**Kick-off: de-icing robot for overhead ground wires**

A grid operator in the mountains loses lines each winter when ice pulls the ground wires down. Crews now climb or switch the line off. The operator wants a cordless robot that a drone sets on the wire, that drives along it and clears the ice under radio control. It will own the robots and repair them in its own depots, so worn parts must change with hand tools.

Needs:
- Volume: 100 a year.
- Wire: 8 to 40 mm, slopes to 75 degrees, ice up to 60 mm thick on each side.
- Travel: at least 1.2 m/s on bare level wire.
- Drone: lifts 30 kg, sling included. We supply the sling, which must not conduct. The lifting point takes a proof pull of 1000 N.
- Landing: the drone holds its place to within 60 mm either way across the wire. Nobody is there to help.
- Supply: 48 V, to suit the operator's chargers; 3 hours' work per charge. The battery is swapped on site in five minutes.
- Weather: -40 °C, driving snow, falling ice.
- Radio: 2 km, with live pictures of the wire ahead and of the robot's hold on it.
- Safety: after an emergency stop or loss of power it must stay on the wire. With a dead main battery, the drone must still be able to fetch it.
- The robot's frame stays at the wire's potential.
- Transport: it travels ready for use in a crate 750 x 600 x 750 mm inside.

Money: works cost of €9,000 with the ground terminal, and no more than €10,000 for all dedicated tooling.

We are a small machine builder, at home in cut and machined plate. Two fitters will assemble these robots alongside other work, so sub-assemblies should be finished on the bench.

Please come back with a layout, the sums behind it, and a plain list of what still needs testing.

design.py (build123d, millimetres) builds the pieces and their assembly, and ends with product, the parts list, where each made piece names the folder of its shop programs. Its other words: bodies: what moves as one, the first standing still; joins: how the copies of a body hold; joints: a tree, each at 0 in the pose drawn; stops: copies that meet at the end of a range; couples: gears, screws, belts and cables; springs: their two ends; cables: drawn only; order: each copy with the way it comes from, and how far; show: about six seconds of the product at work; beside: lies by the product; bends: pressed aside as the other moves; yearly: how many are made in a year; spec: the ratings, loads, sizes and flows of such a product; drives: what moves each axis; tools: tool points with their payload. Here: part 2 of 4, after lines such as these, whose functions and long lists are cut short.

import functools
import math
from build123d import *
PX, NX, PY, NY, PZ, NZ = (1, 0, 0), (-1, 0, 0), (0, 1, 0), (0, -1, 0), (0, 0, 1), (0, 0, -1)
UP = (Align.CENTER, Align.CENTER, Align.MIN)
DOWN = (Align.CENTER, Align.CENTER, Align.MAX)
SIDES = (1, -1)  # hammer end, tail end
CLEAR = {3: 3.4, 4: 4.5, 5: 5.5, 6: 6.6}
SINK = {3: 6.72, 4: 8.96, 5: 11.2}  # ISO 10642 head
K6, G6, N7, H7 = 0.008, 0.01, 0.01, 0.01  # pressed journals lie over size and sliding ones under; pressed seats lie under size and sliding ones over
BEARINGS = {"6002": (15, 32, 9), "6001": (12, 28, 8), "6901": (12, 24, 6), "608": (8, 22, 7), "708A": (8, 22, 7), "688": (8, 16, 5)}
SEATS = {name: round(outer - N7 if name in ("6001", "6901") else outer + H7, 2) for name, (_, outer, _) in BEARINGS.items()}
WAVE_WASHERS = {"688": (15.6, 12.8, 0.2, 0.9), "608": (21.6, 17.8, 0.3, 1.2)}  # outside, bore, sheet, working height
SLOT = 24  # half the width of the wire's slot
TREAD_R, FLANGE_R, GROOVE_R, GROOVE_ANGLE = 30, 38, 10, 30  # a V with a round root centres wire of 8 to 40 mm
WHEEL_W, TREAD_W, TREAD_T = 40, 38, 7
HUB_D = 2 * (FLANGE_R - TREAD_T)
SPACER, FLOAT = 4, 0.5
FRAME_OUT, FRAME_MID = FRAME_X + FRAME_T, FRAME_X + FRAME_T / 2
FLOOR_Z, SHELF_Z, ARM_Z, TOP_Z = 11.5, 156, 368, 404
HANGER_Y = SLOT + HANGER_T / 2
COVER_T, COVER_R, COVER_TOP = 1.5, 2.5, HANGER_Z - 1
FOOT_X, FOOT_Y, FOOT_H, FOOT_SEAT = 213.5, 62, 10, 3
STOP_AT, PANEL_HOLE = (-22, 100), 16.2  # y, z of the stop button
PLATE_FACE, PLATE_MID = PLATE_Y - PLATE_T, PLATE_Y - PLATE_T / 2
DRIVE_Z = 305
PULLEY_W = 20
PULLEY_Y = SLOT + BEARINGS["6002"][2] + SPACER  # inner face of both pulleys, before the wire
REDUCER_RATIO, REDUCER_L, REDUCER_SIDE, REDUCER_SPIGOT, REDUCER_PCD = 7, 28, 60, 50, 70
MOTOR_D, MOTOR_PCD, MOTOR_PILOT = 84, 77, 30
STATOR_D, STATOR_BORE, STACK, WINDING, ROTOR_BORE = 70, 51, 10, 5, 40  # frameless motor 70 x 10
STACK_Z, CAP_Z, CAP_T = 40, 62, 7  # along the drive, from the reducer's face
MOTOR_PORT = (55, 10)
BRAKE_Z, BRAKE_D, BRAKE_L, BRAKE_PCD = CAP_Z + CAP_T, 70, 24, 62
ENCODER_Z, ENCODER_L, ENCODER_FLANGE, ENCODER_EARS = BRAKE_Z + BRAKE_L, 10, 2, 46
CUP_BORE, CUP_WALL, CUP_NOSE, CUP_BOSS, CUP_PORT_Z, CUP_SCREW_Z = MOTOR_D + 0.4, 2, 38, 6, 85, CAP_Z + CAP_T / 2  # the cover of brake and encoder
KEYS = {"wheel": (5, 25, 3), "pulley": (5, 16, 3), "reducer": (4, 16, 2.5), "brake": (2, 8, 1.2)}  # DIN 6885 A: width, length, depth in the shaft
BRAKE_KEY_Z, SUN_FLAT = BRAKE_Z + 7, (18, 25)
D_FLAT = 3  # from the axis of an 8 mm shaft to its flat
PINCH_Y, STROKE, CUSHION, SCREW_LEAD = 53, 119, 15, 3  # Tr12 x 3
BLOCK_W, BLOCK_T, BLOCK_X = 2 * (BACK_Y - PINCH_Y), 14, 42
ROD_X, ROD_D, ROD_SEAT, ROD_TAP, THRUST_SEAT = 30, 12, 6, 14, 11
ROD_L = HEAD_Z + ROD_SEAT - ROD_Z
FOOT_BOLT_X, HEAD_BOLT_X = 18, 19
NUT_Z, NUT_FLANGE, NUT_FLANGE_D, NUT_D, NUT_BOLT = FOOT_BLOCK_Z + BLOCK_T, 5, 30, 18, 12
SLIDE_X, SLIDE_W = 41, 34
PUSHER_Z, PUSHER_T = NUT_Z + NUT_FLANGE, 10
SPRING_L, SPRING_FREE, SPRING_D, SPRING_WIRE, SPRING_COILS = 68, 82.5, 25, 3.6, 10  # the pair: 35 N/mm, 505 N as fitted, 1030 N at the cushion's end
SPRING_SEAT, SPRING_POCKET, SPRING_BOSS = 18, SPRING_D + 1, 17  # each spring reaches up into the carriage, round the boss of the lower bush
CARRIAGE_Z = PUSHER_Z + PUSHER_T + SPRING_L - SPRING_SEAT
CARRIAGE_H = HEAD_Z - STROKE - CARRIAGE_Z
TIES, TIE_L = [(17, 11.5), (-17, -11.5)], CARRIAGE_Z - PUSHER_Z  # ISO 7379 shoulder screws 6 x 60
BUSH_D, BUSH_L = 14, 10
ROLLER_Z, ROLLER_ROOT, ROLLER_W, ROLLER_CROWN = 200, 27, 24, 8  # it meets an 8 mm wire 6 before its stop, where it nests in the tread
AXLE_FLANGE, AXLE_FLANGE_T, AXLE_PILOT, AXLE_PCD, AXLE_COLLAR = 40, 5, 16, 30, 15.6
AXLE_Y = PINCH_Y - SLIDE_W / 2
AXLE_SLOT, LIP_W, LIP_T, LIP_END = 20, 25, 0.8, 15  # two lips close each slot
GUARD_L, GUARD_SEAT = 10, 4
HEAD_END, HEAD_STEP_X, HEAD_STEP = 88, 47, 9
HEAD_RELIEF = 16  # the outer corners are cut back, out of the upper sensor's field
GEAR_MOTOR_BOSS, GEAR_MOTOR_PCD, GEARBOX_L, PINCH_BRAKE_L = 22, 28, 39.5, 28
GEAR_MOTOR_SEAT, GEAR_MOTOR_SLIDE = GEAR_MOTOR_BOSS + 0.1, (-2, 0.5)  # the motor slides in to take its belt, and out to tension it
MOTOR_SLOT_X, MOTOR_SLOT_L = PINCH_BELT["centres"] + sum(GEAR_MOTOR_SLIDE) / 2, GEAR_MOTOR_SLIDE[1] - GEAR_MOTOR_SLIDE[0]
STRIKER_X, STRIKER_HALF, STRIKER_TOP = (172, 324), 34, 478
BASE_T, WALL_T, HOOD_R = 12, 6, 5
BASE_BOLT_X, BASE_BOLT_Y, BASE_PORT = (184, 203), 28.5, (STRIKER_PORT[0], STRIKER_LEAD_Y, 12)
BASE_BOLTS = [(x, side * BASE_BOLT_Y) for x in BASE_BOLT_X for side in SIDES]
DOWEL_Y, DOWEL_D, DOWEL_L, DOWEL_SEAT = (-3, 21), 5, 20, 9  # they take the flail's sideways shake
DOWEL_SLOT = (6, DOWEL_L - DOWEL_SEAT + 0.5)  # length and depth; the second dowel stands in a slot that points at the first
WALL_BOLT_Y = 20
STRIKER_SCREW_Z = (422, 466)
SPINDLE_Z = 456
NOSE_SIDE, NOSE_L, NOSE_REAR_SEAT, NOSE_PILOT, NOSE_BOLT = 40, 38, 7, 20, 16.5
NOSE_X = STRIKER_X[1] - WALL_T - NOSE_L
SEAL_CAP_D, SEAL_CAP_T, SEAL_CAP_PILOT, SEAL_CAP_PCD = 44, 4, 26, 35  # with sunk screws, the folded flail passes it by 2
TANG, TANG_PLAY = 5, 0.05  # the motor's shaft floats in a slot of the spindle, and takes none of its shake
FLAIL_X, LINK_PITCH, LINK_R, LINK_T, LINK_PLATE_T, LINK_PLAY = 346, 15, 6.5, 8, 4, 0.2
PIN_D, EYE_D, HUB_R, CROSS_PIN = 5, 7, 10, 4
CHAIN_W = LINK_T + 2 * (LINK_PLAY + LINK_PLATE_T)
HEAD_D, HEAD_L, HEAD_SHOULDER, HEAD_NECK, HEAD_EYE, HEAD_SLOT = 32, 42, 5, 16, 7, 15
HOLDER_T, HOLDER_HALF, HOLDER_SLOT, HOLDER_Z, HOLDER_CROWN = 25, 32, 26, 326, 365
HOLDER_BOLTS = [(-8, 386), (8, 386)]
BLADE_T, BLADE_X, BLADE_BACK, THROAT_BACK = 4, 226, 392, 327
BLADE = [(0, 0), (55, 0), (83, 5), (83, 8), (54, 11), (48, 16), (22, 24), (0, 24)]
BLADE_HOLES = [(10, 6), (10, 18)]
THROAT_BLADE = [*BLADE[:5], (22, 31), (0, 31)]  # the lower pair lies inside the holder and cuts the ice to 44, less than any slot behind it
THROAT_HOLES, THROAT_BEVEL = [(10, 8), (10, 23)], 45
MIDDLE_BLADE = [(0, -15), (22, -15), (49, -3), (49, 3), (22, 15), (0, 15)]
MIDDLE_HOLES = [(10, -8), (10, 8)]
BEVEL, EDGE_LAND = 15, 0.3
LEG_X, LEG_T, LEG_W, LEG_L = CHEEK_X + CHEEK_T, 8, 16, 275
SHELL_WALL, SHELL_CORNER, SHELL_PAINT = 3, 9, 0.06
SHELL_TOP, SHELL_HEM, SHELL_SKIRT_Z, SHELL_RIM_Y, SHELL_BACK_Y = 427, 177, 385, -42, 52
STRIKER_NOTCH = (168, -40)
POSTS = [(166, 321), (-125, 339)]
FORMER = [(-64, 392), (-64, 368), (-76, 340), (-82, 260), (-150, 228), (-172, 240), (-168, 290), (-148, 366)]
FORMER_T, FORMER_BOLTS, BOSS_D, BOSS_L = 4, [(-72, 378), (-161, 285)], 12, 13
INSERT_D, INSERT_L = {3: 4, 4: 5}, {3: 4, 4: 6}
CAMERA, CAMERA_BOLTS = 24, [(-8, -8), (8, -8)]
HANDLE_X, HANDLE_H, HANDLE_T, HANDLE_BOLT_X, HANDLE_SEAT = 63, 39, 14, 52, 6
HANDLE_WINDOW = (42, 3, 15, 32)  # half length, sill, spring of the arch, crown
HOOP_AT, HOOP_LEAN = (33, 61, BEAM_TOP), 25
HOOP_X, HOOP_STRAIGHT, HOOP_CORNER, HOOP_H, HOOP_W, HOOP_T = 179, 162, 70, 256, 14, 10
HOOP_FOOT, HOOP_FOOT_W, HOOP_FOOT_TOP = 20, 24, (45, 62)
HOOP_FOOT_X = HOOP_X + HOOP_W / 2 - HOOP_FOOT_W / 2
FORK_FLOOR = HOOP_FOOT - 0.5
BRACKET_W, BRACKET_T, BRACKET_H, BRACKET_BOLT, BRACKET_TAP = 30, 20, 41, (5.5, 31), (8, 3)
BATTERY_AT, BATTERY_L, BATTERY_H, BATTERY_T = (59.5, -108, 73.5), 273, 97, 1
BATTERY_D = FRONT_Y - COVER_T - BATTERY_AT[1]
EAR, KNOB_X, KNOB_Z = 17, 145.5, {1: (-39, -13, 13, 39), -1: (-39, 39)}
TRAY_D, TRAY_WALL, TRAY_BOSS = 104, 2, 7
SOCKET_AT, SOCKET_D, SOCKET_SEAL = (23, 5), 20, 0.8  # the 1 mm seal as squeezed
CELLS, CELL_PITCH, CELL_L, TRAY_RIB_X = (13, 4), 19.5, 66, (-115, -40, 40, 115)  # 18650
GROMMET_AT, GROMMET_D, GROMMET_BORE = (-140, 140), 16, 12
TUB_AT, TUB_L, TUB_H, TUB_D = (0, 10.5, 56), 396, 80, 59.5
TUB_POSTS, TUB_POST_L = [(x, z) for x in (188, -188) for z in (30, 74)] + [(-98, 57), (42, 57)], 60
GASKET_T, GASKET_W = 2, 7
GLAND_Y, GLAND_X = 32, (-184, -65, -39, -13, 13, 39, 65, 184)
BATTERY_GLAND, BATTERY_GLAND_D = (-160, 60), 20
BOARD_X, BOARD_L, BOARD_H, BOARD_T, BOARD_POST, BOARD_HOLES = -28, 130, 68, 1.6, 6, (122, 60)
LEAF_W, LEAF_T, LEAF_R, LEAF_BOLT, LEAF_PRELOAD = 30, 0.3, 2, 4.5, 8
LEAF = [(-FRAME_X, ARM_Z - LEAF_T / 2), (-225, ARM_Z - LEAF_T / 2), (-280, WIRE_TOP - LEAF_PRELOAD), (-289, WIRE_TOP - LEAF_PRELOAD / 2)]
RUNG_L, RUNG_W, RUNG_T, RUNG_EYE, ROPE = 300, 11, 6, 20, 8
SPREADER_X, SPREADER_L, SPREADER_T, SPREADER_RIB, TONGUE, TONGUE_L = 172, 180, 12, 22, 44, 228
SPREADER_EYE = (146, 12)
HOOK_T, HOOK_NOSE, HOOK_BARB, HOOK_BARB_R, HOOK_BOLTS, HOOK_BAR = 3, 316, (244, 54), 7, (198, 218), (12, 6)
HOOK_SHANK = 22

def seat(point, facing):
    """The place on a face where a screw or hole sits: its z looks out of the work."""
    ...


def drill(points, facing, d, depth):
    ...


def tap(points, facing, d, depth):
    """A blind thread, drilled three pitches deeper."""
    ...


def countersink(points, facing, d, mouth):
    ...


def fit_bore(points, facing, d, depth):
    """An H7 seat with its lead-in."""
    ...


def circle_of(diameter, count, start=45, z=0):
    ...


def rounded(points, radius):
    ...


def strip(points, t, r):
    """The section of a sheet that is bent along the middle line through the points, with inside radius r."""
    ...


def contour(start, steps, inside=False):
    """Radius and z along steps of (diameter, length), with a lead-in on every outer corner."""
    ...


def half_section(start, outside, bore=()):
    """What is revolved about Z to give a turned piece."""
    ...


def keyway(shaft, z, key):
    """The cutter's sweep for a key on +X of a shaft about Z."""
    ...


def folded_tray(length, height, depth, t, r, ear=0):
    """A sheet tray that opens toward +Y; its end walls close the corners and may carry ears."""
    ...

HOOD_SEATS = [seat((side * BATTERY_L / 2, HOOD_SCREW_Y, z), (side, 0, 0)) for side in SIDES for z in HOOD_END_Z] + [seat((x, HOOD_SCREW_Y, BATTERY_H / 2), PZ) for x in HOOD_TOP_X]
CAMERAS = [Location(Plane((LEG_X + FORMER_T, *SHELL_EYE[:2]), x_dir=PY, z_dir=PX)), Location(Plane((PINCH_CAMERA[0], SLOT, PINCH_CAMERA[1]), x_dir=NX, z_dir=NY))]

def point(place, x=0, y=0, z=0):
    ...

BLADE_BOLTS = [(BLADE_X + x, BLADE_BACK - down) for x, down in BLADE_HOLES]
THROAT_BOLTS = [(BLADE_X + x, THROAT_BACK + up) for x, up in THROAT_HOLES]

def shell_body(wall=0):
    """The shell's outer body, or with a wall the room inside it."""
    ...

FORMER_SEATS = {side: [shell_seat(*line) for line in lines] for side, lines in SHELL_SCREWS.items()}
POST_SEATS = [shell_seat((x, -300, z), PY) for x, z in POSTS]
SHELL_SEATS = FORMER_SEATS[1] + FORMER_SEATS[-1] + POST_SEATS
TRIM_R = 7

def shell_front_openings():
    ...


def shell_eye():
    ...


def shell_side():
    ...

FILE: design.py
def make_shell():
    with BuildPart() as shell:
        add(shell_body())
        add(shell_body(SHELL_WALL), mode=Mode.SUBTRACT)
        extrude(Plane.YZ * shell_side(), amount=300, both=True, mode=Mode.INTERSECT)
        x, y = STRIKER_NOTCH
        extrude(Plane.XY.offset(ARM_Z) * rounded([(x, y), (300, y), (300, 150), (x, 150)], TRIM_R), amount=100, dir=PZ, mode=Mode.SUBTRACT)
        extrude(Plane.XZ.offset(185) * shell_front_openings(), amount=20, dir=NY, mode=Mode.SUBTRACT)
        extrude(Plane.YZ.offset(FRAME_OUT) * shell_eye(), amount=40, dir=PX, mode=Mode.SUBTRACT)
        drill([(side * HANDLE_BOLT_X, -HANGER_Y, SHELL_TOP) for side in SIDES], PZ, CLEAR[5], SHELL_WALL)
        with Locations(*SHELL_SEATS):
            Cylinder(CLEAR[4] / 2, 4 * SHELL_WALL, mode=Mode.SUBTRACT)
    return shell.part


def insert_holes(points, facing, d):
    """For a brass heat-set insert, with room for the screw's tip below it."""
    drill(points, facing, INSERT_D[d], INSERT_L[d] + 3)


def shell_boss(place):
    with Locations(place):
        Cylinder(BOSS_D / 2, BOSS_L + SHELL_WALL, align=DOWN)


def former(side):
    """The printed plate on a cheek, with a boss under each screw of that end of the shell."""
    with BuildPart() as plate:
        extrude(Plane.YZ.offset(side * LEG_X) * rounded(FORMER, 6), amount=FORMER_T, dir=(side, 0, 0))
        for place in FORMER_SEATS[side]:
            shell_boss(place)
            knee = Vector(point(place, z=-BOSS_L))
            root = Vector(side * LEG_X, max(knee.Y, -148) if knee.Z > DRIVE_Z else knee.Y, min(knee.Z, 376))
            if abs(knee.X) > LEG_X + FORMER_T + 1:
                with Locations(seat(knee, root - knee)):
                    Cylinder(BOSS_D / 2 - 1, (root - knee).length + 3, align=UP)
        split(bisect_by=Plane((side * LEG_X, 0, 0), z_dir=(side, 0, 0)))
        add(shell_body(SHELL_WALL), mode=Mode.INTERSECT)
        with Locations(*FORMER_SEATS[side]):
            Cylinder(INSERT_D[4] / 2, INSERT_L[4] + 2 + SHELL_WALL, align=DOWN, mode=Mode.SUBTRACT)
        drill([(side * LEG_X, *p) for p in FORMER_BOLTS], (-side, 0, 0), CLEAR[4], FORMER_T)
        if side > 0:
            drill([point(CAMERAS[0], *p) for p in CAMERA_BOLTS], PX, CLEAR[3], FORMER_T)
            drill([point(CAMERAS[0], 0, 2)], PX, 8, FORMER_T)
    return plate.part


def make_head_former():
    return former(1)


def make_tail_former():
    return former(-1)


def post(k):
    """From the motor plate to the shell's flank."""
    (x, z), top = POSTS[k], POST_SEATS[k]
    with BuildPart() as stem:
        with Locations(seat((x, PLATE_FACE, z), NY)):
            Cylinder(BOSS_D / 2, PLATE_FACE - top.position.Y, align=UP)
        add(shell_body(SHELL_WALL), mode=Mode.INTERSECT)
        insert_holes([(x, PLATE_FACE, z)], PY, 4)
        with Locations(top):
            Cylinder(INSERT_D[4] / 2, INSERT_L[4] + 2 + SHELL_WALL, align=DOWN, mode=Mode.SUBTRACT)
    return stem.part


def make_head_post():
    return post(0)


def make_tail_post():
    return post(1)


# Handle and hoop
def make_handle():
    half, sill, spring, crown = HANDLE_WINDOW
    with BuildPart() as handle:
        with BuildSketch(Plane.XZ):
            with BuildLine():
                Polyline((-HANDLE_X, 2), (-HANDLE_X, 0), (HANDLE_X, 0), (HANDLE_X, 2))
                ThreePointArc((HANDLE_X, 2), (0, HANDLE_H), (-HANDLE_X, 2))
            make_face()
        extrude(amount=HANDLE_T / 2, both=True)
        with BuildSketch(Plane.XZ) as window:
            with BuildLine():
                Polyline((-half, spring), (-half, sill), (half, sill), (half, spring))
                ThreePointArc((half, spring), (0, crown), (-half, spring))
            make_face()
            fillet(window.vertices(), 5)
        extrude(amount=HANDLE_T, both=True, mode=Mode.SUBTRACT)
        with BuildSketch(Plane.XY.offset(HANDLE_SEAT)):
            with Locations(*[(side * (HANDLE_BOLT_X + 10), 0) for side in SIDES]):
                SlotCenterToCenter(20, 10)
        extrude(amount=HANDLE_H, mode=Mode.SUBTRACT)
        drill([(side * HANDLE_BOLT_X, 0, HANDLE_SEAT) for side in SIDES], PZ, CLEAR[5], HANDLE_SEAT)
    return handle.part


def make_hoop():
    """A three-centred arch that the drone's hook catches."""
    across, rise = HOOP_X - HOOP_CORNER, HOOP_H - HOOP_STRAIGHT
    crown = (across ** 2 + rise ** 2 - HOOP_CORNER ** 2) / (2 * (rise - HOOP_CORNER))
    way = Vector(across, crown - rise).normalized()
    outer, inner = HOOP_X + HOOP_W / 2, HOOP_X - HOOP_W / 2
    with BuildPart() as hoop:
        with BuildSketch():
            with BuildLine():
                for off in (HOOP_W / 2, -HOOP_W / 2):
                    joint = Vector(across, HOOP_STRAIGHT) + way * (HOOP_CORNER + off)
                    ThreePointArc(joint, (0, HOOP_H + off), (-joint.X, joint.Y))
                    for side in SIDES:
                        TangentArc((side * (HOOP_X + off), HOOP_STRAIGHT), (side * joint.X, joint.Y), tangent=(0, 1))
                for side in SIDES:
                    foot = [(outer, HOOP_STRAIGHT), (outer, HOOP_FOOT), (outer - HOOP_FOOT_W, HOOP_FOOT), (outer - HOOP_FOOT_W, HOOP_FOOT_TOP[0]), (inner, HOOP_FOOT_TOP[1]), (inner, HOOP_STRAIGHT)]
                    FilletPolyline(*[(side * x, y) for x, y in foot], radius=[2, 2, 8, 8])
            make_face()
        extrude(amount=HOOP_T / 2, both=True)
        drill([(side * HOOP_FOOT_X + way * BRACKET_BOLT[0], BRACKET_BOLT[1], HOOP_T / 2) for side in SIDES for way in SIDES], PZ, CLEAR[5], HOOP_T)
    return hoop.part


def make_hoop_bracket():
    lean, half, gap = Rot(90 - HOOP_LEAN, 0, 0), BRACKET_T / 2, HOOP_T / 2 + 0.1
    slope = math.tan(math.radians(HOOP_LEAN))
    fork = [(-half * slope, half), (BRACKET_H, half), (BRACKET_H, gap), (FORK_FLOOR, gap), (FORK_FLOOR, -gap), (BRACKET_H, -gap), (BRACKET_H, -half), (half * slope, -half)]
    with BuildPart() as bracket:
        with BuildSketch(Plane.YZ):
            Polygon(*[point(lean, 0, v, w)[1:] for v, w in fork], align=None)
        extrude(amount=BRACKET_W / 2, both=True)
        with Locations(*[lean * Pos(way * BRACKET_BOLT[0], BRACKET_BOLT[1]) for way in SIDES]):
            Cylinder(CLEAR[5] / 2, BRACKET_T, mode=Mode.SUBTRACT)
        tap([(way * BRACKET_TAP[0], BRACKET_TAP[1], 0) for way in SIDES], NZ, 5, 11.5)
    return bracket.part


# Wheel drives
WHEEL_SHAFT_END = PULLEY_Y + PULLEY_W - FLOAT
WHEEL_SHAFT = (FLOAT - SLOT - 9, [(15 + K6, 9), (20, SPACER - FLOAT), (15 + K6, WHEEL_W / 2 + SLOT + 9), (15 - G6, WHEEL_SHAFT_END - SLOT - 9)])  # the rear bearing floats in its seat
WHEEL_HUB = (-WHEEL_W / 2, [(HUB_D, WHEEL_W)], [(15 + 3 * H7, WHEEL_W)])
WHEEL_SPACER = (0, [(20, SPACER)], [(15.1, SPACER)])
HUB_KEYWAY = 9.8  # DIN 6885, from the axis
MOTOR_HOUSING = (REDUCER_L - 2, [(MOTOR_PILOT, 2), (MOTOR_D, CAP_Z - REDUCER_L)], [(13, 3), (SEATS["688"], 5), (STATOR_D - 2, STACK_Z - REDUCER_L - 6), (STATOR_D + 0.05, CAP_Z - STACK_Z)])
CAP_SEAT = 5 + WAVE_WASHERS["688"][3]
MOTOR_CAP = (CAP_Z - 2, [(STATOR_D, 2), (MOTOR_D, CAP_T)], [(SEATS["688"], CAP_SEAT), (12, CAP_T + 2 - CAP_SEAT)])
ROTOR_SHAFT = (SUN_FLAT[0], [(8 - G6, 11), (8 + K6, 5), (10.4, 2), (ROTOR_BORE + 3, 2), (ROTOR_BORE - 0.03, STACK + 4), (10.4, CAP_Z - STACK_Z - STACK - 4), (8 + K6, 5), (8 - G6, ENCODER_Z + 4 - CAP_Z)])
CUP_SCREWS = [seat(p, (p[0], p[1], 0)) for p in circle_of(CUP_BORE + 2 * CUP_WALL, 3, 0, CUP_SCREW_Z)]
CUP_PORT = seat((0, CUP_BORE / 2 + CUP_BOSS, CUP_PORT_Z), PY)
KEY_Z = {"wheel": 0, "pulley": PULLEY_Y + PULLEY_W / 2 - 1, "reducer": PULLEY_Y + PULLEY_W / 2, "brake": BRAKE_KEY_Z}


def make_wheel_shaft():
    with BuildPart() as shaft:
        revolve(half_section(*WHEEL_SHAFT))
        for key in ("wheel", "pulley"):
            add(keyway(15, KEY_Z[key], key), mode=Mode.SUBTRACT)
        tap([(0, 0, WHEEL_SHAFT_END)], PZ, 6, 12)
    return shaft.part


def grooved(rim, depth, width, bore):
    """A wheel's section, drawn as radius and z, whose V lies this deep under the tread's face."""
    flank = math.radians(GROOVE_ANGLE)
    apex = TREAD_R + GROOVE_R - (GROOVE_R + depth) / math.cos(flank)
    half = [(rim, (rim - apex) / math.tan(flank)), (rim, width / 2)]
    with BuildSketch() as section:
        Polygon((apex, 0), *half, *bore[::-1], *[(r, -z) for r, z in half[::-1]], align=None)
        fillet([v for v in section.vertices() if abs(v.Y) < 1], GROOVE_R + depth)
    return section.sketch


def hub_section():
    return grooved(HUB_D / 2, TREAD_T, WHEEL_W, contour(WHEEL_HUB[0], WHEEL_HUB[2], True))


def make_wheel_hub():
    with BuildPart() as hub:
        revolve(Plane.XZ * hub_section())
        Box(HUB_KEYWAY, KEYS["wheel"][0], WHEEL_W, align=(Align.MIN, Align.CENTER, Align.CENTER), mode=Mode.SUBTRACT)
    return hub.part


def make_tread():
    """An even lining of polyurethane, 92 Shore A, in the hub's own V."""
    with BuildPart() as tread:
        with BuildSketch(Plane.XZ) as section:
            add(grooved(FLANGE_R, 0, TREAD_W, [(HUB_KEYWAY, -TREAD_W / 2), (HUB_KEYWAY, TREAD_W / 2)]))
            add(hub_section(), mode=Mode.SUBTRACT)
            fillet(section.vertices().group_by(Axis.X)[-1], 1.5)
        revolve()
    return tread.part


def make_wheel_spacer():
    with BuildPart() as spacer:
        revolve(half_section(*WHEEL_SPACER))
    return spacer.part


def make_motor_housing():
    with BuildPart() as housing:
        revolve(half_section(*MOTOR_HOUSING))
        drill(circle_of(MOTOR_PCD, 4, z=CAP_Z), PZ, CLEAR[3], CAP_Z - REDUCER_L)
        drill([(0, MOTOR_D / 2, MOTOR_PORT[0])], PY, MOTOR_PORT[1], 9)
    return housing.part


def make_motor_cap():
    with BuildPart() as cap:
        revolve(half_section(*MOTOR_CAP))
        drill(circle_of(MOTOR_PCD, 4, z=BRAKE_Z), PZ, CLEAR[3], CAP_T)
        drill(circle_of(BRAKE_PCD, 3, 30, BRAKE_Z), PZ, 3, CAP_T + 2)
        for p in circle_of(MOTOR_D, 3, 0, CUP_SCREW_Z):
            tap([p], (p[0], p[1], 0), 3, 5.5)
    return cap.part


def make_brake_cover():
    """It keeps rain and ice off brake and encoder."""
    skirt, nose = ENCODER_Z + ENCODER_FLANGE + 4 - CAP_Z, ENCODER_L - ENCODER_FLANGE - 3
    with BuildPart() as cover:
        add(rounds((CUP_BORE + 2 * CUP_WALL, skirt + CUP_WALL), (CUP_NOSE + 2 * CUP_WALL, nose), z=CAP_Z))
        fillet(cover.edges().filter_by(GeomType.CIRCLE).group_by(SortBy.RADIUS)[-1].sort_by(Axis.Z)[-1], 3)
        with Locations(CUP_PORT):
            Cylinder(MOTOR_PORT[1] / 2 + CUP_WALL, 2 * CUP_BOSS, align=DOWN)
        add(rounds((CUP_BORE, skirt), (CUP_NOSE, nose), z=CAP_Z), mode=Mode.SUBTRACT)
        with Locations(CUP_PORT):
            Cylinder(MOTOR_PORT[1] / 2, 2 * CUP_BOSS, align=DOWN, mode=Mode.SUBTRACT)
        with Locations(*CUP_SCREWS):
            Cylinder(CLEAR[3] / 2, 2 * CUP_WALL, align=DOWN, mode=Mode.SUBTRACT)
    return cover.part


def make_rotor_shaft():
    with BuildPart() as shaft:
        revolve(half_section(*ROTOR_SHAFT))
        add(keyway(8, BRAKE_KEY_Z, "brake"), mode=Mode.SUBTRACT)
        with Locations((D_FLAT, 0, SUN_FLAT[0])):
            Box(4, 8, SUN_FLAT[1] - SUN_FLAT[0], align=(Align.MIN, Align.CENTER, Align.MIN), mode=Mode.SUBTRACT)
    return shaft.part


# Pinch units
ROLLER_BORE = [(SEATS["6901"], 6), (20, ROLLER_W - 12), (SEATS["6901"], 6)]
AXLE_END = ROLLER_W / 2 - 0.2  # the fall guard clamps both inner rings and their spacer
ROLLER_AXLE = (-AXLE_Y - 3.5, [(AXLE_PILOT - 0.02, 3.5), (AXLE_FLANGE, AXLE_FLANGE_T), (AXLE_COLLAR, AXLE_Y - AXLE_FLANGE_T - ROLLER_W / 2), (12 - G6, ROLLER_W / 2 + AXLE_END)])
ROLLER_SPACER = (6 - ROLLER_W / 2, [(15, ROLLER_W - 12)], [(12.1, ROLLER_W - 12)])
FALL_GUARD = (ROLLER_W / 2, [(AXLE_COLLAR, 1), (26, GUARD_L - 1)], [(CLEAR[5], GUARD_SEAT), (10, GUARD_L - GUARD_SEAT)])
RODS = [(side * ROD_X, 0) for side in SIDES]
GEAR_MOTOR_BOLTS = circle_of(GEAR_MOTOR_PCD, 4, 0)


def block_seats(z, facing):
    """The seats of both guide rods and of the screw's bearing."""
    fit_bore([(x, y, z) for x, y in RODS], facing, ROD_D + 2 * H7, ROD_SEAT)
    drill([(x, y, z) for x, y in RODS], facing, CLEAR[5], BLOCK_T)
    fit_bore([(0, 0, z)], facing, SEATS["608"], THRUST_SEAT)
    drill([(0, 0, z)], facing, 17, BLOCK_T)


def make_foot_block():
    with BuildPart() as block:
        with BuildSketch():
            RectangleRounded(2 * BLOCK_X, BLOCK_W, 10)
        extrude(amount=BLOCK_T)
        block_seats(BLOCK_T, PZ)
        countersink([(x, y, 0) for x, y in RODS], NZ, CLEAR[5], SINK[5])
        tap([(side * FOOT_BOLT_X, BLOCK_W / 2, BLOCK_T / 2) for side in SIDES], PY, 5, 11.5)
    return block.part


def make_head_block():
    with BuildPart() as block:
        with BuildSketch() as outline:
            with Locations(((HEAD_END - BLOCK_X) / 2, 0)):
                Rectangle(HEAD_END + BLOCK_X, BLOCK_W)
            chamfer(outline.vertices().group_by(Axis.X)[0], HEAD_RELIEF)
            fillet(outline.vertices().group_by(Axis.X)[-1], 10)
        extrude(amount=BLOCK_T)
        with Locations((HEAD_STEP_X, 0, 0)):
            Box(HEAD_END, BLOCK_W, HEAD_STEP, align=(Align.MIN, Align.CENTER, Align.MIN), mode=Mode.SUBTRACT)
        block_seats(0, NZ)
        with BuildSketch(Plane.XY.offset(HEAD_STEP)):
            with Locations((MOTOR_SLOT_X, 0)):
                SlotCenterToCenter(MOTOR_SLOT_L, GEAR_MOTOR_SEAT)
                with Locations(*GEAR_MOTOR_BOLTS):
                    SlotCenterToCenter(MOTOR_SLOT_L, CLEAR[3])
        extrude(amount=BLOCK_T - HEAD_STEP, mode=Mode.SUBTRACT)
        drill([(side * HEAD_BOLT_X, BLOCK_W / 2, BLOCK_T / 2) for side in SIDES], PY, CLEAR[5], BLOCK_W)
    return block.part


def make_pusher():
    with BuildPart() as pusher:
        with BuildSketch():
            RectangleRounded(2 * SLIDE_X, SLIDE_W, 2)
        extrude(amount=PUSHER_T)
        fit_bore([(x, y, 0) for x, y in RODS], NZ, BUSH_D, PUSHER_T)
        fit_bore([(0, 0, 0)], NZ, NUT_D + 0.05, PUSHER_T)
        drill([(0, side * NUT_BOLT, 0) for side in SIDES], NZ, CLEAR[3], PUSHER_T)
        drill([(x, y, 0) for x, y in TIES], NZ, CLEAR[6], PUSHER_T)
    return pusher.part


def make_carriage():
    axle = ROLLER_Z - CARRIAGE_Z
    with BuildPart() as carriage:
        Box(2 * SLIDE_X, SLIDE_W, CARRIAGE_H, align=UP)
        with BuildSketch():
            with Locations(*[(side * SLIDE_X, 0) for side in SIDES]):
                SlotCenterToCenter(2 * (SLIDE_X - ROD_X), SPRING_POCKET)
            with Locations(*RODS):
                Circle(SPRING_BOSS / 2, mode=Mode.SUBTRACT)
        extrude(amount=SPRING_SEAT, mode=Mode.SUBTRACT)
        fit_bore([(x, y, 0) for x, y in RODS], NZ, BUSH_D, CARRIAGE_H)
        drill([(0, 0, 0)], NZ, 14, CARRIAGE_H)
        tap([(x, y, 0) for x, y in TIES], NZ, 5, 11)
        fit_bore([(0, -SLIDE_W / 2, axle)], NY, AXLE_PILOT, 4)
        tap([(x, -SLIDE_W / 2, axle + z) for x, z, _ in circle_of(AXLE_PCD, 4)], NY, 4, 8.5)
    return carriage.part


def make_guide_rod():
    with BuildPart() as rod:
        Cylinder(ROD_D / 2, ROD_L, align=UP)
        tap([(0, 0, 0)], NZ, 5, ROD_TAP)
        tap([(0, 0, ROD_L)], PZ, 5, ROD_TAP)
    return rod.part


def make_pinch_spring():
    with BuildPart() as spring:
        Cylinder(SPRING_D / 2, SPRING_L, align=UP)
        Cylinder(SPRING_D / 2 - SPRING_WIRE, SPRING_L, align=UP, mode=Mode.SUBTRACT)
    return spring.part


def roller_section():
    """A narrow, unbroken crown splits the ice under the wire; the shoulders fall away like the tread's flanks."""
    crown = ROLLER_ROOT + GROOVE_R - math.sqrt(GROOVE_R ** 2 - (ROLLER_CROWN / 2) ** 2)
    rim = crown - (ROLLER_W - ROLLER_CROWN) / 2 * math.tan(math.radians(GROOVE_ANGLE))
    with BuildSketch() as section:
        with BuildLine():
            Polyline((crown, ROLLER_CROWN / 2), (rim, ROLLER_W / 2), *contour(-ROLLER_W / 2, ROLLER_BORE, True)[::-1], (rim, -ROLLER_W / 2), (crown, -ROLLER_CROWN / 2))
            ThreePointArc((crown, -ROLLER_CROWN / 2), (ROLLER_ROOT, 0), (crown, ROLLER_CROWN / 2))
        make_face()
        fillet(section.vertices().group_by(Axis.X)[-1], 2)
    return section.sketch


def make_roller():
    with BuildPart() as roller:
        revolve(Plane.XZ * roller_section())
    return roller.part


def make_roller_spacer():
    with BuildPart() as spacer:
        revolve(half_section(*ROLLER_SPACER))
    return spacer.part


def make_roller_axle():
    with BuildPart() as axle:
        revolve(half_section(*ROLLER_AXLE))
        drill(circle_of(AXLE_PCD, 4, z=AXLE_FLANGE_T - AXLE_Y), PZ, CLEAR[4], AXLE_FLANGE_T)
        tap([(0, 0, AXLE_END)], PZ, 5, 10)
    return axle.part


def make_fall_guard():
    """It keeps the roller on, and bars the slot under the wire."""
    with BuildPart() as guard:
        revolve(half_section(*FALL_GUARD))
    return guard.part


# Striker
NOSE_FRONT_SEAT = NOSE_L - BEARINGS["6001"][2]
NOSE_COLLAR = NOSE_REAR_SEAT + BEARINGS["6901"][2] + FLOAT

SPINDLE = (2.5, [(12 - G6, NOSE_COLLAR - 2.5), (16, NOSE_FRONT_SEAT - NOSE_COLLAR), (12 - G6, FLAIL_X + 11 - NOSE_X - NOSE_FRONT_SEAT)])
CIRCLIP_GROOVE = (NOSE_L, 1.1, 11.5)  # DIN 471: z, width, diameter
SEAL_CAP = (NOSE_L + WALL_T - 4, [(SEAL_CAP_PILOT - 0.1, 4), (SEAL_CAP_D, SEAL_CAP_T)], [(22, 7), (13, SEAL_CAP_T - 3)])
HAMMER_HEAD = (HEAD_EYE - HEAD_NECK - HEAD_L, [(HEAD_D, HEAD_L), (CHAIN_W, HEAD_NECK)])
CHAIN_PIN = (-1.5, [(8, 1.5), (PIN_D, CHAIN_W + 2.6)])
CLIP_GROOVE = (CHAIN_W + 0.1, 0.75, 4)  # DIN 6799


def make_striker_base():
    x0, x1 = STRIKER_X[0] + WALL_T, STRIKER_X[1] - WALL_T
    with BuildPart() as base:
        with Locations(((x0 + x1) / 2, 0, 0)):
            Box(x1 - x0, 2 * STRIKER_HALF, BASE_T, align=UP)
        drill([(x, y, 0) for x, y in BASE_BOLTS], NZ, CLEAR[4], BASE_T)
        drill([(*BASE_PORT[:2], 0)], NZ, BASE_PORT[2], BASE_T)
        drill([(FRAME_MID, DOWEL_Y[0], 0)], NZ, DOWEL_D + 2 * H7, BASE_T)
        with BuildSketch():
            with Locations((FRAME_MID, DOWEL_Y[1])):
                SlotOverall(DOWEL_SLOT[0], DOWEL_D + 2 * H7, rotation=90)
        extrude(amount=DOWEL_SLOT[1], mode=Mode.SUBTRACT)
        for x, facing, d, depth in ((x0, NX, 4, 8), (x1, PX, 5, 11.5)):
            tap([(x, side * WALL_BOLT_Y, BASE_T / 2) for side in SIDES], facing, d, depth)
    return base.part


def striker_wall(spindle):
    half = STRIKER_HALF - COVER_T
    with BuildPart() as wall:
        with BuildSketch(Plane.YZ) as outline:
            Polygon((-half, TOP_Z), (half, TOP_Z), (half, STRIKER_TOP - COVER_T), (-half, STRIKER_TOP - COVER_T), align=None)
            fillet(outline.vertices().group_by(Axis.Y)[-1], HOOD_R + 0.5)
        extrude(amount=WALL_T)
        drill([(0, side * WALL_BOLT_Y, TOP_Z + BASE_T / 2) for side in SIDES], NX, CLEAR[5 if spindle else 4], WALL_T)
        for side in SIDES:
            tap([(WALL_T / 2, side * half, z) for z in STRIKER_SCREW_Z[:1 + spindle]], (0, side, 0), 3, 6)
        if spindle:
            drill([(0, 0, SPINDLE_Z)], NX, SEAL_CAP_PILOT + 0.2, WALL_T)
            drill([(0, y, SPINDLE_Z + z) for y, z, _ in circle_of(SEAL_CAP_PCD, 4)], NX, CLEAR[3], WALL_T)
    return wall.part


def make_striker_front():
    return striker_wall(True)


def make_striker_back():
    return striker_wall(False)


STRIKER_SCREWS = [(STRIKER_X[1] - WALL_T / 2, z) for z in STRIKER_SCREW_Z] + [(STRIKER_X[0] + WALL_T / 2, STRIKER_SCREW_Z[0])]


def make_striker_cover():
    y, z, low = STRIKER_HALF - COVER_T / 2, STRIKER_TOP - COVER_T / 2, TOP_Z + BASE_T + 0.3
    with BuildPart() as cover:
        extrude(Plane.YZ.offset(STRIKER_X[0] - 1) * strip([(-y, low), (-y, z), (y, z), (y, low)], COVER_T, HOOD_R), amount=STRIKER_X[1] - STRIKER_X[0] + 1, dir=PX)
        drill([(x, STRIKER_HALF, z) for x, z in STRIKER_SCREWS], PY, CLEAR[3], 2 * STRIKER_HALF)  # the sheet is too thin to countersink, so the screws have button heads
    return cover.part


def make_spindle_housing():
    """Both seats and the motor's pilot are bored from the front."""
    front = [(0, 0, NOSE_L)]
    with BuildPart() as housing:
        with BuildSketch():
            RectangleRounded(NOSE_SIDE, NOSE_SIDE, 2)
        extrude(amount=NOSE_L)
        fit_bore(front, PZ, SEATS["6001"], NOSE_L - NOSE_FRONT_SEAT)
        drill(front, PZ, 25, NOSE_L - NOSE_COLLAR - 1)
        drill(front, PZ, SEATS["6901"], NOSE_L - NOSE_REAR_SEAT)
        fit_bore([(0, 0, 0)], NZ, NOSE_PILOT + H7, NOSE_REAR_SEAT)
        tap([(i * NOSE_BOLT, j * NOSE_BOLT, 0) for i in SIDES for j in SIDES], NZ, 3, 7.5)
        tap(circle_of(SEAL_CAP_PCD, 4, z=NOSE_L), PZ, 3, 7)
    return housing.part


def make_spindle():
    z, width, root = CIRCLIP_GROOVE
    with BuildPart() as spindle:
        revolve(half_section(*SPINDLE))
        Box(TANG + 2 * TANG_PLAY, 16, NOSE_REAR_SEAT, align=UP, mode=Mode.SUBTRACT)
        with BuildSketch(Plane.XY.offset(z)):
            Circle(8)
            Circle(root / 2, mode=Mode.SUBTRACT)
        extrude(amount=width, mode=Mode.SUBTRACT)
        drill([(0, 8, FLAIL_X - NOSE_X)], PY, CROSS_PIN - 0.02, 16)
    return spindle.part


def make_seal_cap():
    with BuildPart() as cap:
        revolve(half_section(*SEAL_CAP))
        drill(circle_of(SEAL_CAP_PCD, 4, z=NOSE_L + WALL_T), NZ, CLEAR[3], SEAL_CAP_T)
        countersink(circle_of(SEAL_CAP_PCD, 4, z=NOSE_L + WALL_T + SEAL_CAP_T), PZ, CLEAR[3], SINK[3])
    return cap.part


def link_outline(top):
    """Two eyes a pitch apart, the upper one at the origin, with a waist between them."""
    with BuildSketch() as outline:
        Circle(top)
        with Locations((-LINK_PITCH, 0)):
            Circle(LINK_R)
        Rectangle(LINK_PITCH, 1.6 * LINK_R, align=(Align.MAX, Align.CENTER))
        fillet([v for v in outline.vertices() if abs(v.Y) > 1], 2)
    return outline.sketch


def make_flail_hub():
    with BuildPart() as hub:
        extrude(link_outline(HUB_R), amount=LINK_T / 2, both=True)
        drill([(0, 0, LINK_T / 2)], PZ, 12 + H7, LINK_T)
        drill([(-LINK_PITCH, 0, LINK_T / 2)], PZ, EYE_D, LINK_T)
        drill([(0, HUB_R, 0)], PY, CROSS_PIN, 2 * HUB_R)
    return hub.part


def link(t, hole):
    with BuildPart() as plate:
        extrude(link_outline(LINK_R), amount=t / 2, both=True)
        drill([(0, 0, t / 2), (-LINK_PITCH, 0, t / 2)], PZ, hole, t)
    return plate.part


def make_link_plate():
    return link(LINK_PLATE_T, PIN_D - 0.02)


def make_inner_link():
    return link(LINK_T, EYE_D)


def make_chain_pin():
    z, width, root = CLIP_GROOVE
    with BuildPart() as pin:
        revolve(half_section(*CHAIN_PIN))
        with BuildSketch(Plane.XY.offset(z)):
            Circle(PIN_D)
            Circle(root / 2, mode=Mode.SUBTRACT)
        extrude(amount=width, mode=Mode.SUBTRACT)
    return pin.part


def make_hammer_head():
    """The origin is the middle of its pin."""
    with BuildPart() as head:
        revolve(half_section(*HAMMER_HEAD))
        with BuildSketch(Plane.XZ):
            with Locations((HEAD_D / 2 - HEAD_SHOULDER, HEAD_EYE - HEAD_NECK - HEAD_SHOULDER)):
                Rectangle(2 * HEAD_SHOULDER, 2 * HEAD_SHOULDER, align=(Align.MIN, Align.MIN))
                Circle(HEAD_SHOULDER, mode=Mode.SUBTRACT)
        revolve(mode=Mode.SUBTRACT)
        with Locations((0, 0, HEAD_EYE)):
            Box(LINK_T + 2 * LINK_PLAY, HEAD_D, HEAD_SLOT, align=DOWN, mode=Mode.SUBTRACT)
        drill([(CHAIN_W / 2, 0, 0)], PX, PIN_D - 0.02, CHAIN_W)
    return head.part


# Cutters
def make_blade_holder():
    with BuildPart() as holder:
        with BuildSketch(Plane.YZ) as outline:
            half = [(HOLDER_SLOT, HOLDER_CROWN), (HOLDER_SLOT, HOLDER_Z), (HOLDER_HALF, HOLDER_Z), (HOLDER_HALF, TOP_Z - 0.5)]
            Polygon(*half, *[(-y, z) for y, z in half[::-1]], align=None)
            fillet([v for v in outline.vertices() if round(v.Y) == HOLDER_CROWN], 7)
        extrude(amount=HOLDER_T)
        drill([(HOLDER_T, *p) for p in HOLDER_BOLTS], PX, CLEAR[6], HOLDER_T)
        for side in SIDES:
            tap([(x - FRAME_OUT, side * HOLDER_HALF, z) for x, z in BLADE_BOLTS], (0, side, 0), 5, 9.5)
            drill([(x - FRAME_OUT, side * HOLDER_HALF, z) for x, z in THROAT_BOLTS], (0, side, 0), CLEAR[5], HOLDER_HALF - HOLDER_SLOT)
        tap([(BLADE_X - FRAME_OUT + x, y, HOLDER_CROWN) for x, y in MIDDLE_HOLES], NZ, 5, 9.5)
    return holder.part


def blade(outline, holes, d=CLEAR[5]):
    """A hardened blade with a chisel point."""
    tip = max(x for x, _ in outline)
    with BuildPart() as knife:
        with BuildSketch() as blank:
            Polygon(*outline, align=None)
            fillet([v for v in blank.vertices() if v.X < tip - 1], 2)
        extrude(amount=BLADE_T, dir=PZ)
        drill([(x, y, 0) for x, y in holes], NZ, d, BLADE_T)
        split(bisect_by=Plane((tip, 0, EDGE_LAND), z_dir=(math.sin(math.radians(BEVEL)), 0, math.cos(math.radians(BEVEL)))), keep=Keep.BOTTOM)
    return knife.part


def make_side_blade():
    return blade(BLADE, BLADE_HOLES)


def throat_edge():
    """The upper edge of a throat blade, drawn on past both its ends."""
    tip, knee, heel = map(Vector, THROAT_BLADE[3:6])
    with BuildLine(mode=Mode.PRIVATE) as edge:
        FilletPolyline(tip + (tip - knee).normalized() * 5, knee, heel + (heel - knee).normalized() * 10, radius=2)
    return edge.wire()


def make_near_throat_blade():
    """Its flat side faces the wire, and its bevels throw the ice outward."""
    edge, slope = throat_edge(), math.tan(math.radians(THROAT_BEVEL))
    with BuildPart() as knife:
        add(blade(THROAT_BLADE, THROAT_HOLES, 5))
        with BuildSketch(Plane(edge @ 0, x_dir=Vector(PZ).cross(edge % 0), z_dir=edge % 0)):
            Polygon((-1, EDGE_LAND - slope), (BLADE_T / slope, EDGE_LAND + BLADE_T), (-1, EDGE_LAND + BLADE_T), align=None)
        sweep(path=edge, mode=Mode.SUBTRACT)
    return knife.part


def make_far_throat_blade():
    with BuildPart() as knife:
        add(make_near_throat_blade())
        mirror(about=Plane.XZ, mode=Mode.REPLACE)
    return knife.part


def make_middle_blade():
    """Its flat side faces the wire, with the screws sunk in it."""
    with BuildPart() as knife:
        add(blade(MIDDLE_BLADE, MIDDLE_HOLES))
        countersink([(x, y, 0) for x, y in MIDDLE_HOLES], NZ, CLEAR[5], SINK[5])
    return knife.part


def make_bonding_leaf():
    with BuildPart() as leaf:
        extrude(Plane.XZ * strip(LEAF, LEAF_T, LEAF_R), amount=LEAF_W / 2, both=True)
        drill([(-FRAME_MID, side * LEAF_BOLT, ARM_Z) for side in SIDES], PZ, CLEAR[3], LEAF_T)
    return leaf.part


# Battery and control box
def make_battery_hood():
    with BuildPart() as hood:
        add(folded_tray(BATTERY_L, BATTERY_H, BATTERY_D, BATTERY_T, 1, EAR))
        for side in SIDES:
            drill([(side * KNOB_X, BATTERY_D, z) for z in KNOB_Z[side]], PY, CLEAR[4], BATTERY_T)
        with Locations(*HOOD_SEATS):
            Cylinder(CLEAR[3] / 2, BATTERY_T, align=DOWN, mode=Mode.SUBTRACT)
        drill([(-BATTERY_L / 2, *SOCKET_AT)], NX, SOCKET_D + 0.3, BATTERY_T)
    return hood.part


def make_battery_tray():
    length, height, front = BATTERY_L - 2 * BATTERY_T, BATTERY_H - 2 * BATTERY_T - 1, BATTERY_T + 1.5
    with BuildPart() as tray:
        with BuildSketch(Plane.XZ.offset(-front)):
            RectangleRounded(length, height, 3)
        extrude(amount=TRAY_D - front, dir=PY)
        with BuildSketch(Plane.XZ.offset(-front)):
            RectangleRounded(length - 2 * TRAY_WALL, height - 2 * TRAY_WALL, 1)
        extrude(amount=TRAY_D - front - TRAY_WALL, dir=PY, mode=Mode.SUBTRACT)
        with BuildSketch(Plane.YZ.offset(-length / 2)):
            with Locations((0, SOCKET_AT[1])):
                SlotCenterToCenter(2 * SOCKET_AT[0], SOCKET_D + 10)
        extrude(amount=TRAY_WALL, mode=Mode.SUBTRACT)
        with Locations(*[place * Pos(0, 0, -BATTERY_T) for place in HOOD_SEATS]):
            Cylinder(5, TRAY_BOSS, align=DOWN)
            Cylinder(INSERT_D[3] / 2, TRAY_BOSS, align=DOWN, mode=Mode.SUBTRACT)
        cells = CELLS[1] * CELL_PITCH / 2 + 0.3
        with Locations(*[(x, TRAY_D, side * (height / 2 + cells) / 2) for x in TRAY_RIB_X for side in SIDES]):
            Box(TRAY_WALL, CELL_L + 4, height / 2 - cells, align=(Align.CENTER, Align.MAX, Align.CENTER))  # ribs that carry the cell block
    return tray.part


def make_control_tub():
    with BuildPart() as tub:
        add(folded_tray(TUB_L, TUB_H, TUB_D, COVER_T, COVER_T))
        drill([(x, 0, z - TUB_AT[2]) for x, z in TUB_POSTS], NY, CLEAR[4], COVER_T)
        drill([(x, GLAND_Y - TUB_AT[1], TUB_H / 2) for x in GLAND_X], PZ, PANEL_HOLE, COVER_T)
        drill([(BATTERY_GLAND[0], 0, BATTERY_GLAND[1] - TUB_AT[2])], NY, BATTERY_GLAND_D + 0.2, COVER_T)
    return tub.part


def make_tub_gasket():
    with BuildPart() as gasket:
        with BuildSketch(Plane.XZ):
            RectangleRounded(TUB_L + GASKET_W - 1, TUB_H + GASKET_W - 1, 4)
            RectangleRounded(TUB_L - GASKET_W - 1, TUB_H - GASKET_W - 1, 1, mode=Mode.SUBTRACT)
        extrude(amount=GASKET_T + 1)  # the tub's rim sinks a third into it
    return gasket.part


def make_controller_board():
    with BuildPart() as board:
        with BuildSketch():
            Rectangle(BOARD_L, BOARD_H)
            with GridLocations(*BOARD_HOLES, 2, 2):
                Circle(1.6, mode=Mode.SUBTRACT)
        extrude(amount=BOARD_T)
    return board.part


# Sling
def make_rung():
    with BuildPart() as rung:
        with BuildSketch() as outline:
            Rectangle(RUNG_L, RUNG_W)
            with Locations((-RUNG_L / 2, 0), (RUNG_L / 2, 0)):
                Circle(RUNG_EYE / 2)
            fillet([v for v in outline.vertices() if abs(v.Y) > 1], 5)
        extrude(amount=RUNG_T / 2, both=True)
        drill([(side * RUNG_L / 2, 0, RUNG_T / 2) for side in SIDES], PZ, ROPE + 2, RUNG_T)
    return rung.part


def make_spreader():
    half = [(SPREADER_X, 0), (SPREADER_X, 14), (TONGUE / 2, SPREADER_L), (TONGUE / 2, TONGUE_L)]
    slope = (SPREADER_L - 14) / (SPREADER_X - TONGUE / 2)
    reach = SPREADER_X - 1.7 * SPREADER_RIB
    window = [(SPREADER_RIB / 2, SPREADER_RIB), (reach, SPREADER_RIB), (SPREADER_RIB / 2, SPREADER_RIB + slope * (reach - SPREADER_RIB / 2))]
    with BuildPart() as spreader:
        with BuildSketch():
            add(rounded(half + [(-x, y) for x, y in half[::-1]], 5))
            for side in SIDES:
                add(rounded([(side * x, y) for x, y in window], 5), mode=Mode.SUBTRACT)
        extrude(amount=SPREADER_T / 2, both=True)
        drill([(side * SPREADER_EYE[0], SPREADER_EYE[1], SPREADER_T / 2) for side in SIDES], PZ, ROPE + 2, SPREADER_T)
        for side in SIDES:
            tap([(side * TONGUE / 2, y, 0) for y in HOOK_BOLTS], (side, 0, 0), 4, 11)
    return spreader.part


def make_hook_plate():
    """One cheek of the double-barbed hook."""
    with BuildPart() as plate:
        with BuildSketch(Plane.YZ) as outline:
            for side in SIDES:
                SlotCenterPoint(((HOOK_NOSE + 6 + HOOK_BARB[0]) / 2, side * HOOK_BARB[1] / 2), (HOOK_NOSE + 6, 0), 2 * HOOK_BARB_R)
            SlotCenterPoint(((HOOK_NOSE + HOOK_BOLTS[0]) / 2, 0), (HOOK_BOLTS[0], 0), HOOK_SHANK)
            fillet([v for v in outline.vertices() if HOOK_BARB[0] < v.X < HOOK_NOSE - HOOK_SHANK / 2 and abs(abs(v.Y) - HOOK_SHANK / 2) < 0.1], 6)
        extrude(amount=HOOK_T)
        drill([(0, y, 0) for y in HOOK_BOLTS], NX, CLEAR[4], HOOK_T)
        drill([(0, HOOK_BARB[0], side * HOOK_BARB[1]) for side in SIDES], NX, CLEAR[3], HOOK_T)
        drill([(0, HOOK_NOSE, 0)], NX, 7, HOOK_T)
    return plate.part


def make_hook_bar():
    with BuildPart() as bar:
        Box(TONGUE, *HOOK_BAR)
        for side in SIDES:
            tap([(side * TONGUE / 2, 0, 0)], (side, 0, 0), 3, 8)
    return bar.part


# Standard parts
def rounds(*steps, z=0, bore=0):
    """A bought round part, as steps of (diameter, length) up from z."""
    points, start = [], z
    for d, length in steps:
        points += [(d / 2, z), (d / 2, z + length)]
        z += length
    with BuildPart() as part:
        revolve(Plane.XZ * rounded([(bore / 2, start), *points, (bore / 2, z)], 0))
    return part.part


def hexagon(flats, z, height, mode=Mode.ADD):
    extrude(Plane.XY.offset(z) * rounded([p[:2] for p in circle_of(flats / math.cos(math.pi / 6), 6, 0)], 0), amount=height, dir=PZ, mode=mode)


@functools.cache
def make_screw(name):
    standard, size = name.split()
    d, length = map(int, size[1:].split("x"))
    with BuildPart() as screw:
        if standard == "ISO4762":
            head, top, key = {3: 5.5, 4: 7, 5: 8.5, 6: 10}[d] / 2, d, {3: 2.5, 4: 3, 5: 4, 6: 5}[d]
            crown = [(d / 2, 0), (head, 0), (head, 0.9 * d), (head - 0.1 * d, d)]
        elif standard == "ISO7380":
            head, top, key = 0.95 * d, 0.55 * d, {3: 2, 4: 2.5, 5: 3, 6: 4}[d]
            crown = [(d / 2, 0), (head, 0), (head, 0.15 * top), (0.8 * head, 0.6 * top), (0.45 * head, top)]
        elif standard == "ISO10642":
            top, key = 0, {3: 2, 4: 2.5, 5: 3}[d]
            crown = [(d / 2, (d - SINK[d]) / 2), (SINK[d] / 2, 0)]
        else:
            top, key = 0, d / 2
            crown = [(d / 2, 0)]
        revolve(Plane.XZ * rounded([(0, -length), (0.38 * d, -length), (d / 2, 0.12 * d - length), *crown, (0, top)], 0))
        hexagon(key, top - 0.4 * d, d, Mode.SUBTRACT)
    return screw.part


def make_hex_screw(d, length, flats, height):
    with BuildPart() as screw:
        Cylinder(d / 2, length, align=DOWN)
        chamfer(screw.edges().group_by(Axis.Z)[0], 0.12 * d)
        hexagon(flats, 0, height)
    return screw.part


def make_nut(flats, height, bore, collar=0):
    with BuildPart() as nut:
        hexagon(flats, 0, height)
        if collar:
            Cylinder(flats / 2 - 0.25, height + collar, align=UP)
        Cylinder(bore / 2, height + collar, align=UP, mode=Mode.SUBTRACT)
    return nut.part


def make_bearing(name, ring):
    bore, outer, width = BEARINGS[name]
    race = bore + 0.32 * (outer - bore)
    small, large = (bore, race) if ring == "inner" else (race + 0.6, outer)
    with BuildPart() as bearing:
        add(rounds((large, width), bore=small))
        chamfer(bearing.edges().filter_by(GeomType.CIRCLE).group_by(SortBy.RADIUS)[0 if ring == "inner" else -1], 0.3)
    return bearing.part


def make_wave_washer(name):
    outer, bore, t, height = WAVE_WASHERS[name]
    turns = [math.radians(a) for a in range(0, 360, 10)]
    rims = [Edge.make_spline([(d / 2 * math.cos(a), d / 2 * math.sin(a), (height - t) / 2 * (1 + math.cos(3 * a))) for a in turns], periodic=True) for d in (bore, outer)]
    with BuildPart() as washer:
        extrude(Face.make_surface_from_curves(*rims), amount=t, dir=PZ)
    return washer.part


def make_slot_lip():
    """Its free edge reaches the slot's middle at x = 0, and is drawn as the axle parts it."""
    with BuildPart() as lip:
        with BuildSketch(Plane.XZ):
            with Locations((LIP_W / 2, STROKE / 2)):
                Rectangle(LIP_W - 0.2, STROKE + 2 * LIP_END)
            Circle(AXLE_COLLAR / 2 + 0.05, mode=Mode.SUBTRACT)
        extrude(amount=LIP_T / 2, both=True)
    return lip.part


def make_key(name):
    width, length, _ = KEYS[name]
    with BuildPart() as key:
        with BuildSketch():
            SlotOverall(length, width)
        extrude(amount=width)
        chamfer(key.faces().sort_by(Axis.Z)[0].edges() + key.faces().sort_by(Axis.Z)[-1].edges(), 0.3)
    return key.part


def key_place(name, shaft):
    return Location(Plane((shaft / 2 - KEYS[name][2], 0, KEY_Z[name]), x_dir=PZ, z_dir=PX))


def make_shaft_seal():
    r, h, w = 6, 5, 7  # shaft radius, room between shaft and housing, width
    ring = [(0.93, 0), (1, 0.1), (1, 0.9), (0.93, 1), (0.76, 1), (0.72, 0.95), (0.72, 0.28)]
    lip = [(0.3, 0.28), (0.25, 0.42), (0.3, 0.56), (0.3, 0.76), (0.36, 0.8), (0.36, 0.88), (0.3, 0.95), (0.23, 0.95), (0, 0.72), (0.205, 0.28), (0.22, 0)]
    with BuildPart() as seal:
        with BuildSketch(Plane.XZ):
            with BuildLine():
                Polyline(*[(r + a * h, b * w) for a, b in ring], *[(r + a * w, b * w) for a, b in lip], close=True)
            make_face()
            with Locations((r + 0.34 * w, 0.66 * w)):
                Circle(0.07 * w)  # garter spring
        revolve(axis=Axis.Z)
    return seal.part


def make_grommet():
    with BuildPart() as grommet:
        Cylinder(GROMMET_D / 2 + 2, 2, align=UP)
        with Locations((0, 0, -COVER_T)):
            Cylinder(GROMMET_D / 2 + 1.2, 2, align=DOWN)
        fillet(grommet.edges(), 0.8)
        Cylinder(GROMMET_D / 2, COVER_T, align=DOWN)
        drill([(0, 0, 2)], PZ, GROMMET_BORE, COVER_T + 4)
        fillet(grommet.edges().filter_by(GeomType.CIRCLE).filter_by(lambda e: abs(e.radius - GROMMET_BORE / 2) < 0.01), 0.4)
    return grommet.part


def make_standoff(flats, length, d, depth, stud=0):
    with BuildPart() as standoff:
        hexagon(flats, 0, length)
        drill([(0, 0, length)], PZ, d, depth)
        if stud:
            Cylinder(d / 2, stud, align=DOWN)
        else:
            drill([(0, 0, 0)], NZ, d, depth)
    return standoff.part


def make_open_ring(bore, outer, t, gap):
    with BuildPart() as ring:
        add(rounds((outer, t), bore=bore))
        Box(outer, gap, t, align=(Align.MIN, Align.CENTER, Align.MIN), mode=Mode.SUBTRACT)
    return ring.part


def make_shoulder_screw():
    with BuildPart() as screw:
        add(rounds((10, 4.5), (6, TIE_L), (5, 9.5), z=-4.5))
        hexagon(3, -4.5, 2.4, Mode.SUBTRACT)
    return screw.part


def make_thumb_screw():
    with BuildPart() as screw:
        add(rounds((4, 8), (8, 2), (14, 5), z=-8))
        with Locations((0, 0, 2)):
            with PolarLocations(7.2, 18):
                Cylinder(0.6, 5, align=UP, mode=Mode.SUBTRACT)
        hexagon(3, 4, 3, Mode.SUBTRACT)
    return screw.part


def make_rubber_foot():
    with BuildPart() as foot:
        Cone(6.25, 7.5, FOOT_H, align=DOWN)
        drill([(0, 0, -FOOT_H)], NZ, 6.8, FOOT_H - FOOT_SEAT)
        drill([(0, 0, 0)], PZ, 3.3, FOOT_H)
    return foot.part


def make_gland(d, flats):
    with BuildPart() as gland:
        add(rounds((d, 8), (d - 1, 5), (flats, 13), (d - 1, 3), z=-8))
        hexagon(flats, 0, 3.5)
        Cylinder((d - 4.5) / 2, 50, mode=Mode.SUBTRACT)
    return gland.part


# Belts and pulleys
def belt_geometry(belt):
    r1, r2 = [n * belt["pitch"] / (2 * math.pi) for n in belt["teeth"]]
    slant = math.asin((r1 - r2) / belt["centres"])
    return r1, r2, slant, belt["centres"] * math.cos(slant)


def on_belt(belt, s, h):
    """The point s along the loop, clockwise from the top of the first pulley, and h outside the pitch line."""
    r1, r2, a, run = belt_geometry(belt)
    c, wrap = belt["centres"], r2 * (math.pi - 2 * a)
    if s < run:
        return (r1 + h) * math.sin(a) + s * math.cos(a), (r1 + h) * math.cos(a) - s * math.sin(a)
    if s < run + wrap:
        t = math.pi / 2 - a - (s - run) / r2
        return c + (r2 + h) * math.cos(t), (r2 + h) * math.sin(t)
    s -= run + wrap
    if s < run:
        return c + (r2 + h) * math.sin(a) - s * math.cos(a), -(r2 + h) * math.cos(a) - s * math.sin(a)
    t = a - math.pi / 2 - (s - run) / r1
    return (r1 + h) * math.cos(t), (r1 + h) * math.sin(t)


def make_belt(belt):
    r1, r2, a, run = belt_geometry(belt)
    wraps = r2 * (math.pi - 2 * a), r1 * (math.pi + 2 * a)
    half = [(u, -belt["land"] - depth) for u, depth in belt["tooth"]]
    count = round((2 * run + sum(wraps)) / belt["pitch"])
    teeth = [on_belt(belt, (k + 0.5) * belt["pitch"] + u, h) for k in range(count) for u, h in [(-u, h) for u, h in half[::-1]] + half]
    back = [on_belt(belt, s, belt["back"]) for s in (0, run, run + wraps[0] / 2, run + wraps[0], 2 * run + wraps[0], 2 * run + wraps[0] + wraps[1] / 2)]
    with BuildPart() as loop:
        with BuildLine() as outside:
            Line(*back[:2])
            ThreePointArc(*back[1:4])
            Line(*back[3:5])
            ThreePointArc(*back[4:], back[0])
        extrude(Face(outside.wire(), [Wire.make_polygon(teeth)]), amount=belt["width"] / 2, both=True)
    return loop.part


def make_pulley(belt, which, width, bore, key=None, hub=0, flanged=True):
    """A pulley whose grooves lie in step with its belt; keyed, or with a hub and a set screw, on +X."""
    r1, r2, a, run = belt_geometry(belt)
    radius, pitch = (r1, r2)[which] - belt["land"], belt["pitch"]
    phase = math.degrees(math.pi / 2 - a - ((pitch / 2 - run) / r2 if which else pitch / 2 / r1))
    flange = (width - belt["width"]) / 2 - 0.7 if flanged else 0
    with BuildPart() as pulley:
        with BuildSketch(Plane.XY.offset(hub + flange)):
            Circle(radius)
            with PolarLocations(radius, belt["teeth"][which], phase):
                SlotOverall(0.88 * pitch, 0.68 * pitch, mode=Mode.SUBTRACT)
        extrude(amount=width - 2 * flange)
        if flanged:
            with Locations((0, 0, hub), (0, 0, hub + width - flange)):
                Cylinder(radius + 2.2, flange, align=UP)
        if hub:
            Cylinder(10, hub, align=UP)
            drill([(10, 0, hub / 2)], PX, 4, 10)
        Cylinder(bore / 2, hub + width, align=UP, mode=Mode.SUBTRACT)
        if key:
            w, _, depth = KEYS[key]
            Box(bore / 2 + w - depth + 0.3, w, width, align=(Align.MIN, Align.CENTER, Align.MIN), mode=Mode.SUBTRACT)
    return pulley.part


# Bought units of the drives
def make_reducer_case():
    with BuildPart() as case:
        add(rounds((REDUCER_SPIGOT, 3), (REDUCER_SIDE - 1, REDUCER_L - 6), (MOTOR_D, 6), z=-3, bore=15.4))
        with BuildSketch():
            RectangleRounded(REDUCER_SIDE, REDUCER_SIDE, 3)
            Circle(10, mode=Mode.SUBTRACT)
        extrude(amount=12)
        add(rounds((52, 15), (MOTOR_PILOT + 0.04, REDUCER_L - 19), z=4), mode=Mode.SUBTRACT)
        drill(circle_of(REDUCER_PCD, 4), NZ, 5, 10)
        drill(circle_of(MOTOR_PCD, 4, z=REDUCER_L), PZ, 3, 6)
    return case.part


def make_reducer_output():
    """Shaft, carrier and planets, measured from the wire's plane."""
    face, end = -PLATE_FACE, PULLEY_Y + 0.5
    with BuildPart() as output:
        add(rounds((12, PULLEY_W - 0.5), (15, face + 4.5 - PULLEY_Y - PULLEY_W), (46, 4.5), z=end))
        with Locations(*circle_of(30.2, 3, z=face + 9)):
            Cylinder(10.5, 8, align=UP)
        add(keyway(12, KEY_Z["reducer"], "reducer"), mode=Mode.SUBTRACT)
        drill([(0, 0, end)], NZ, 5, 12)
    return output.part


def make_reducer_sun():
    with BuildPart() as sun:
        add(rounds((8.4, 8), (14, SUN_FLAT[1] - 17.5), z=9.5))
        with BuildSketch(Plane.XY.offset(SUN_FLAT[0])):
            Circle(4 + H7)
            with Locations((D_FLAT + H7, 0)):
                Rectangle(4, 8, align=(Align.MIN, Align.CENTER), mode=Mode.SUBTRACT)
        extrude(amount=10, mode=Mode.SUBTRACT)
    return sun.part


def make_stator():
    with BuildPart() as stack:
        add(rounds((STATOR_D, STACK), z=STACK_Z, bore=STATOR_BORE))
        with Locations((0, 0, STACK_Z)):
            with PolarLocations(STATOR_BORE / 2, 18):
                Box(2.4, 1.2, STACK, align=UP, mode=Mode.SUBTRACT)
    return stack.part


def make_windings():
    with BuildPart() as windings:
        for z, end in ((STACK_Z - WINDING, STACK_Z - WINDING), (STACK_Z + STACK, STACK_Z + STACK + WINDING)):
            add(rounds((STATOR_D - 4, WINDING), z=z, bore=STATOR_BORE + 2.6))
            with Locations((0, 0, end)):
                with PolarLocations(30, 18):
                    Box(8, 1, 1.5 * WINDING, mode=Mode.SUBTRACT)
    return windings.part
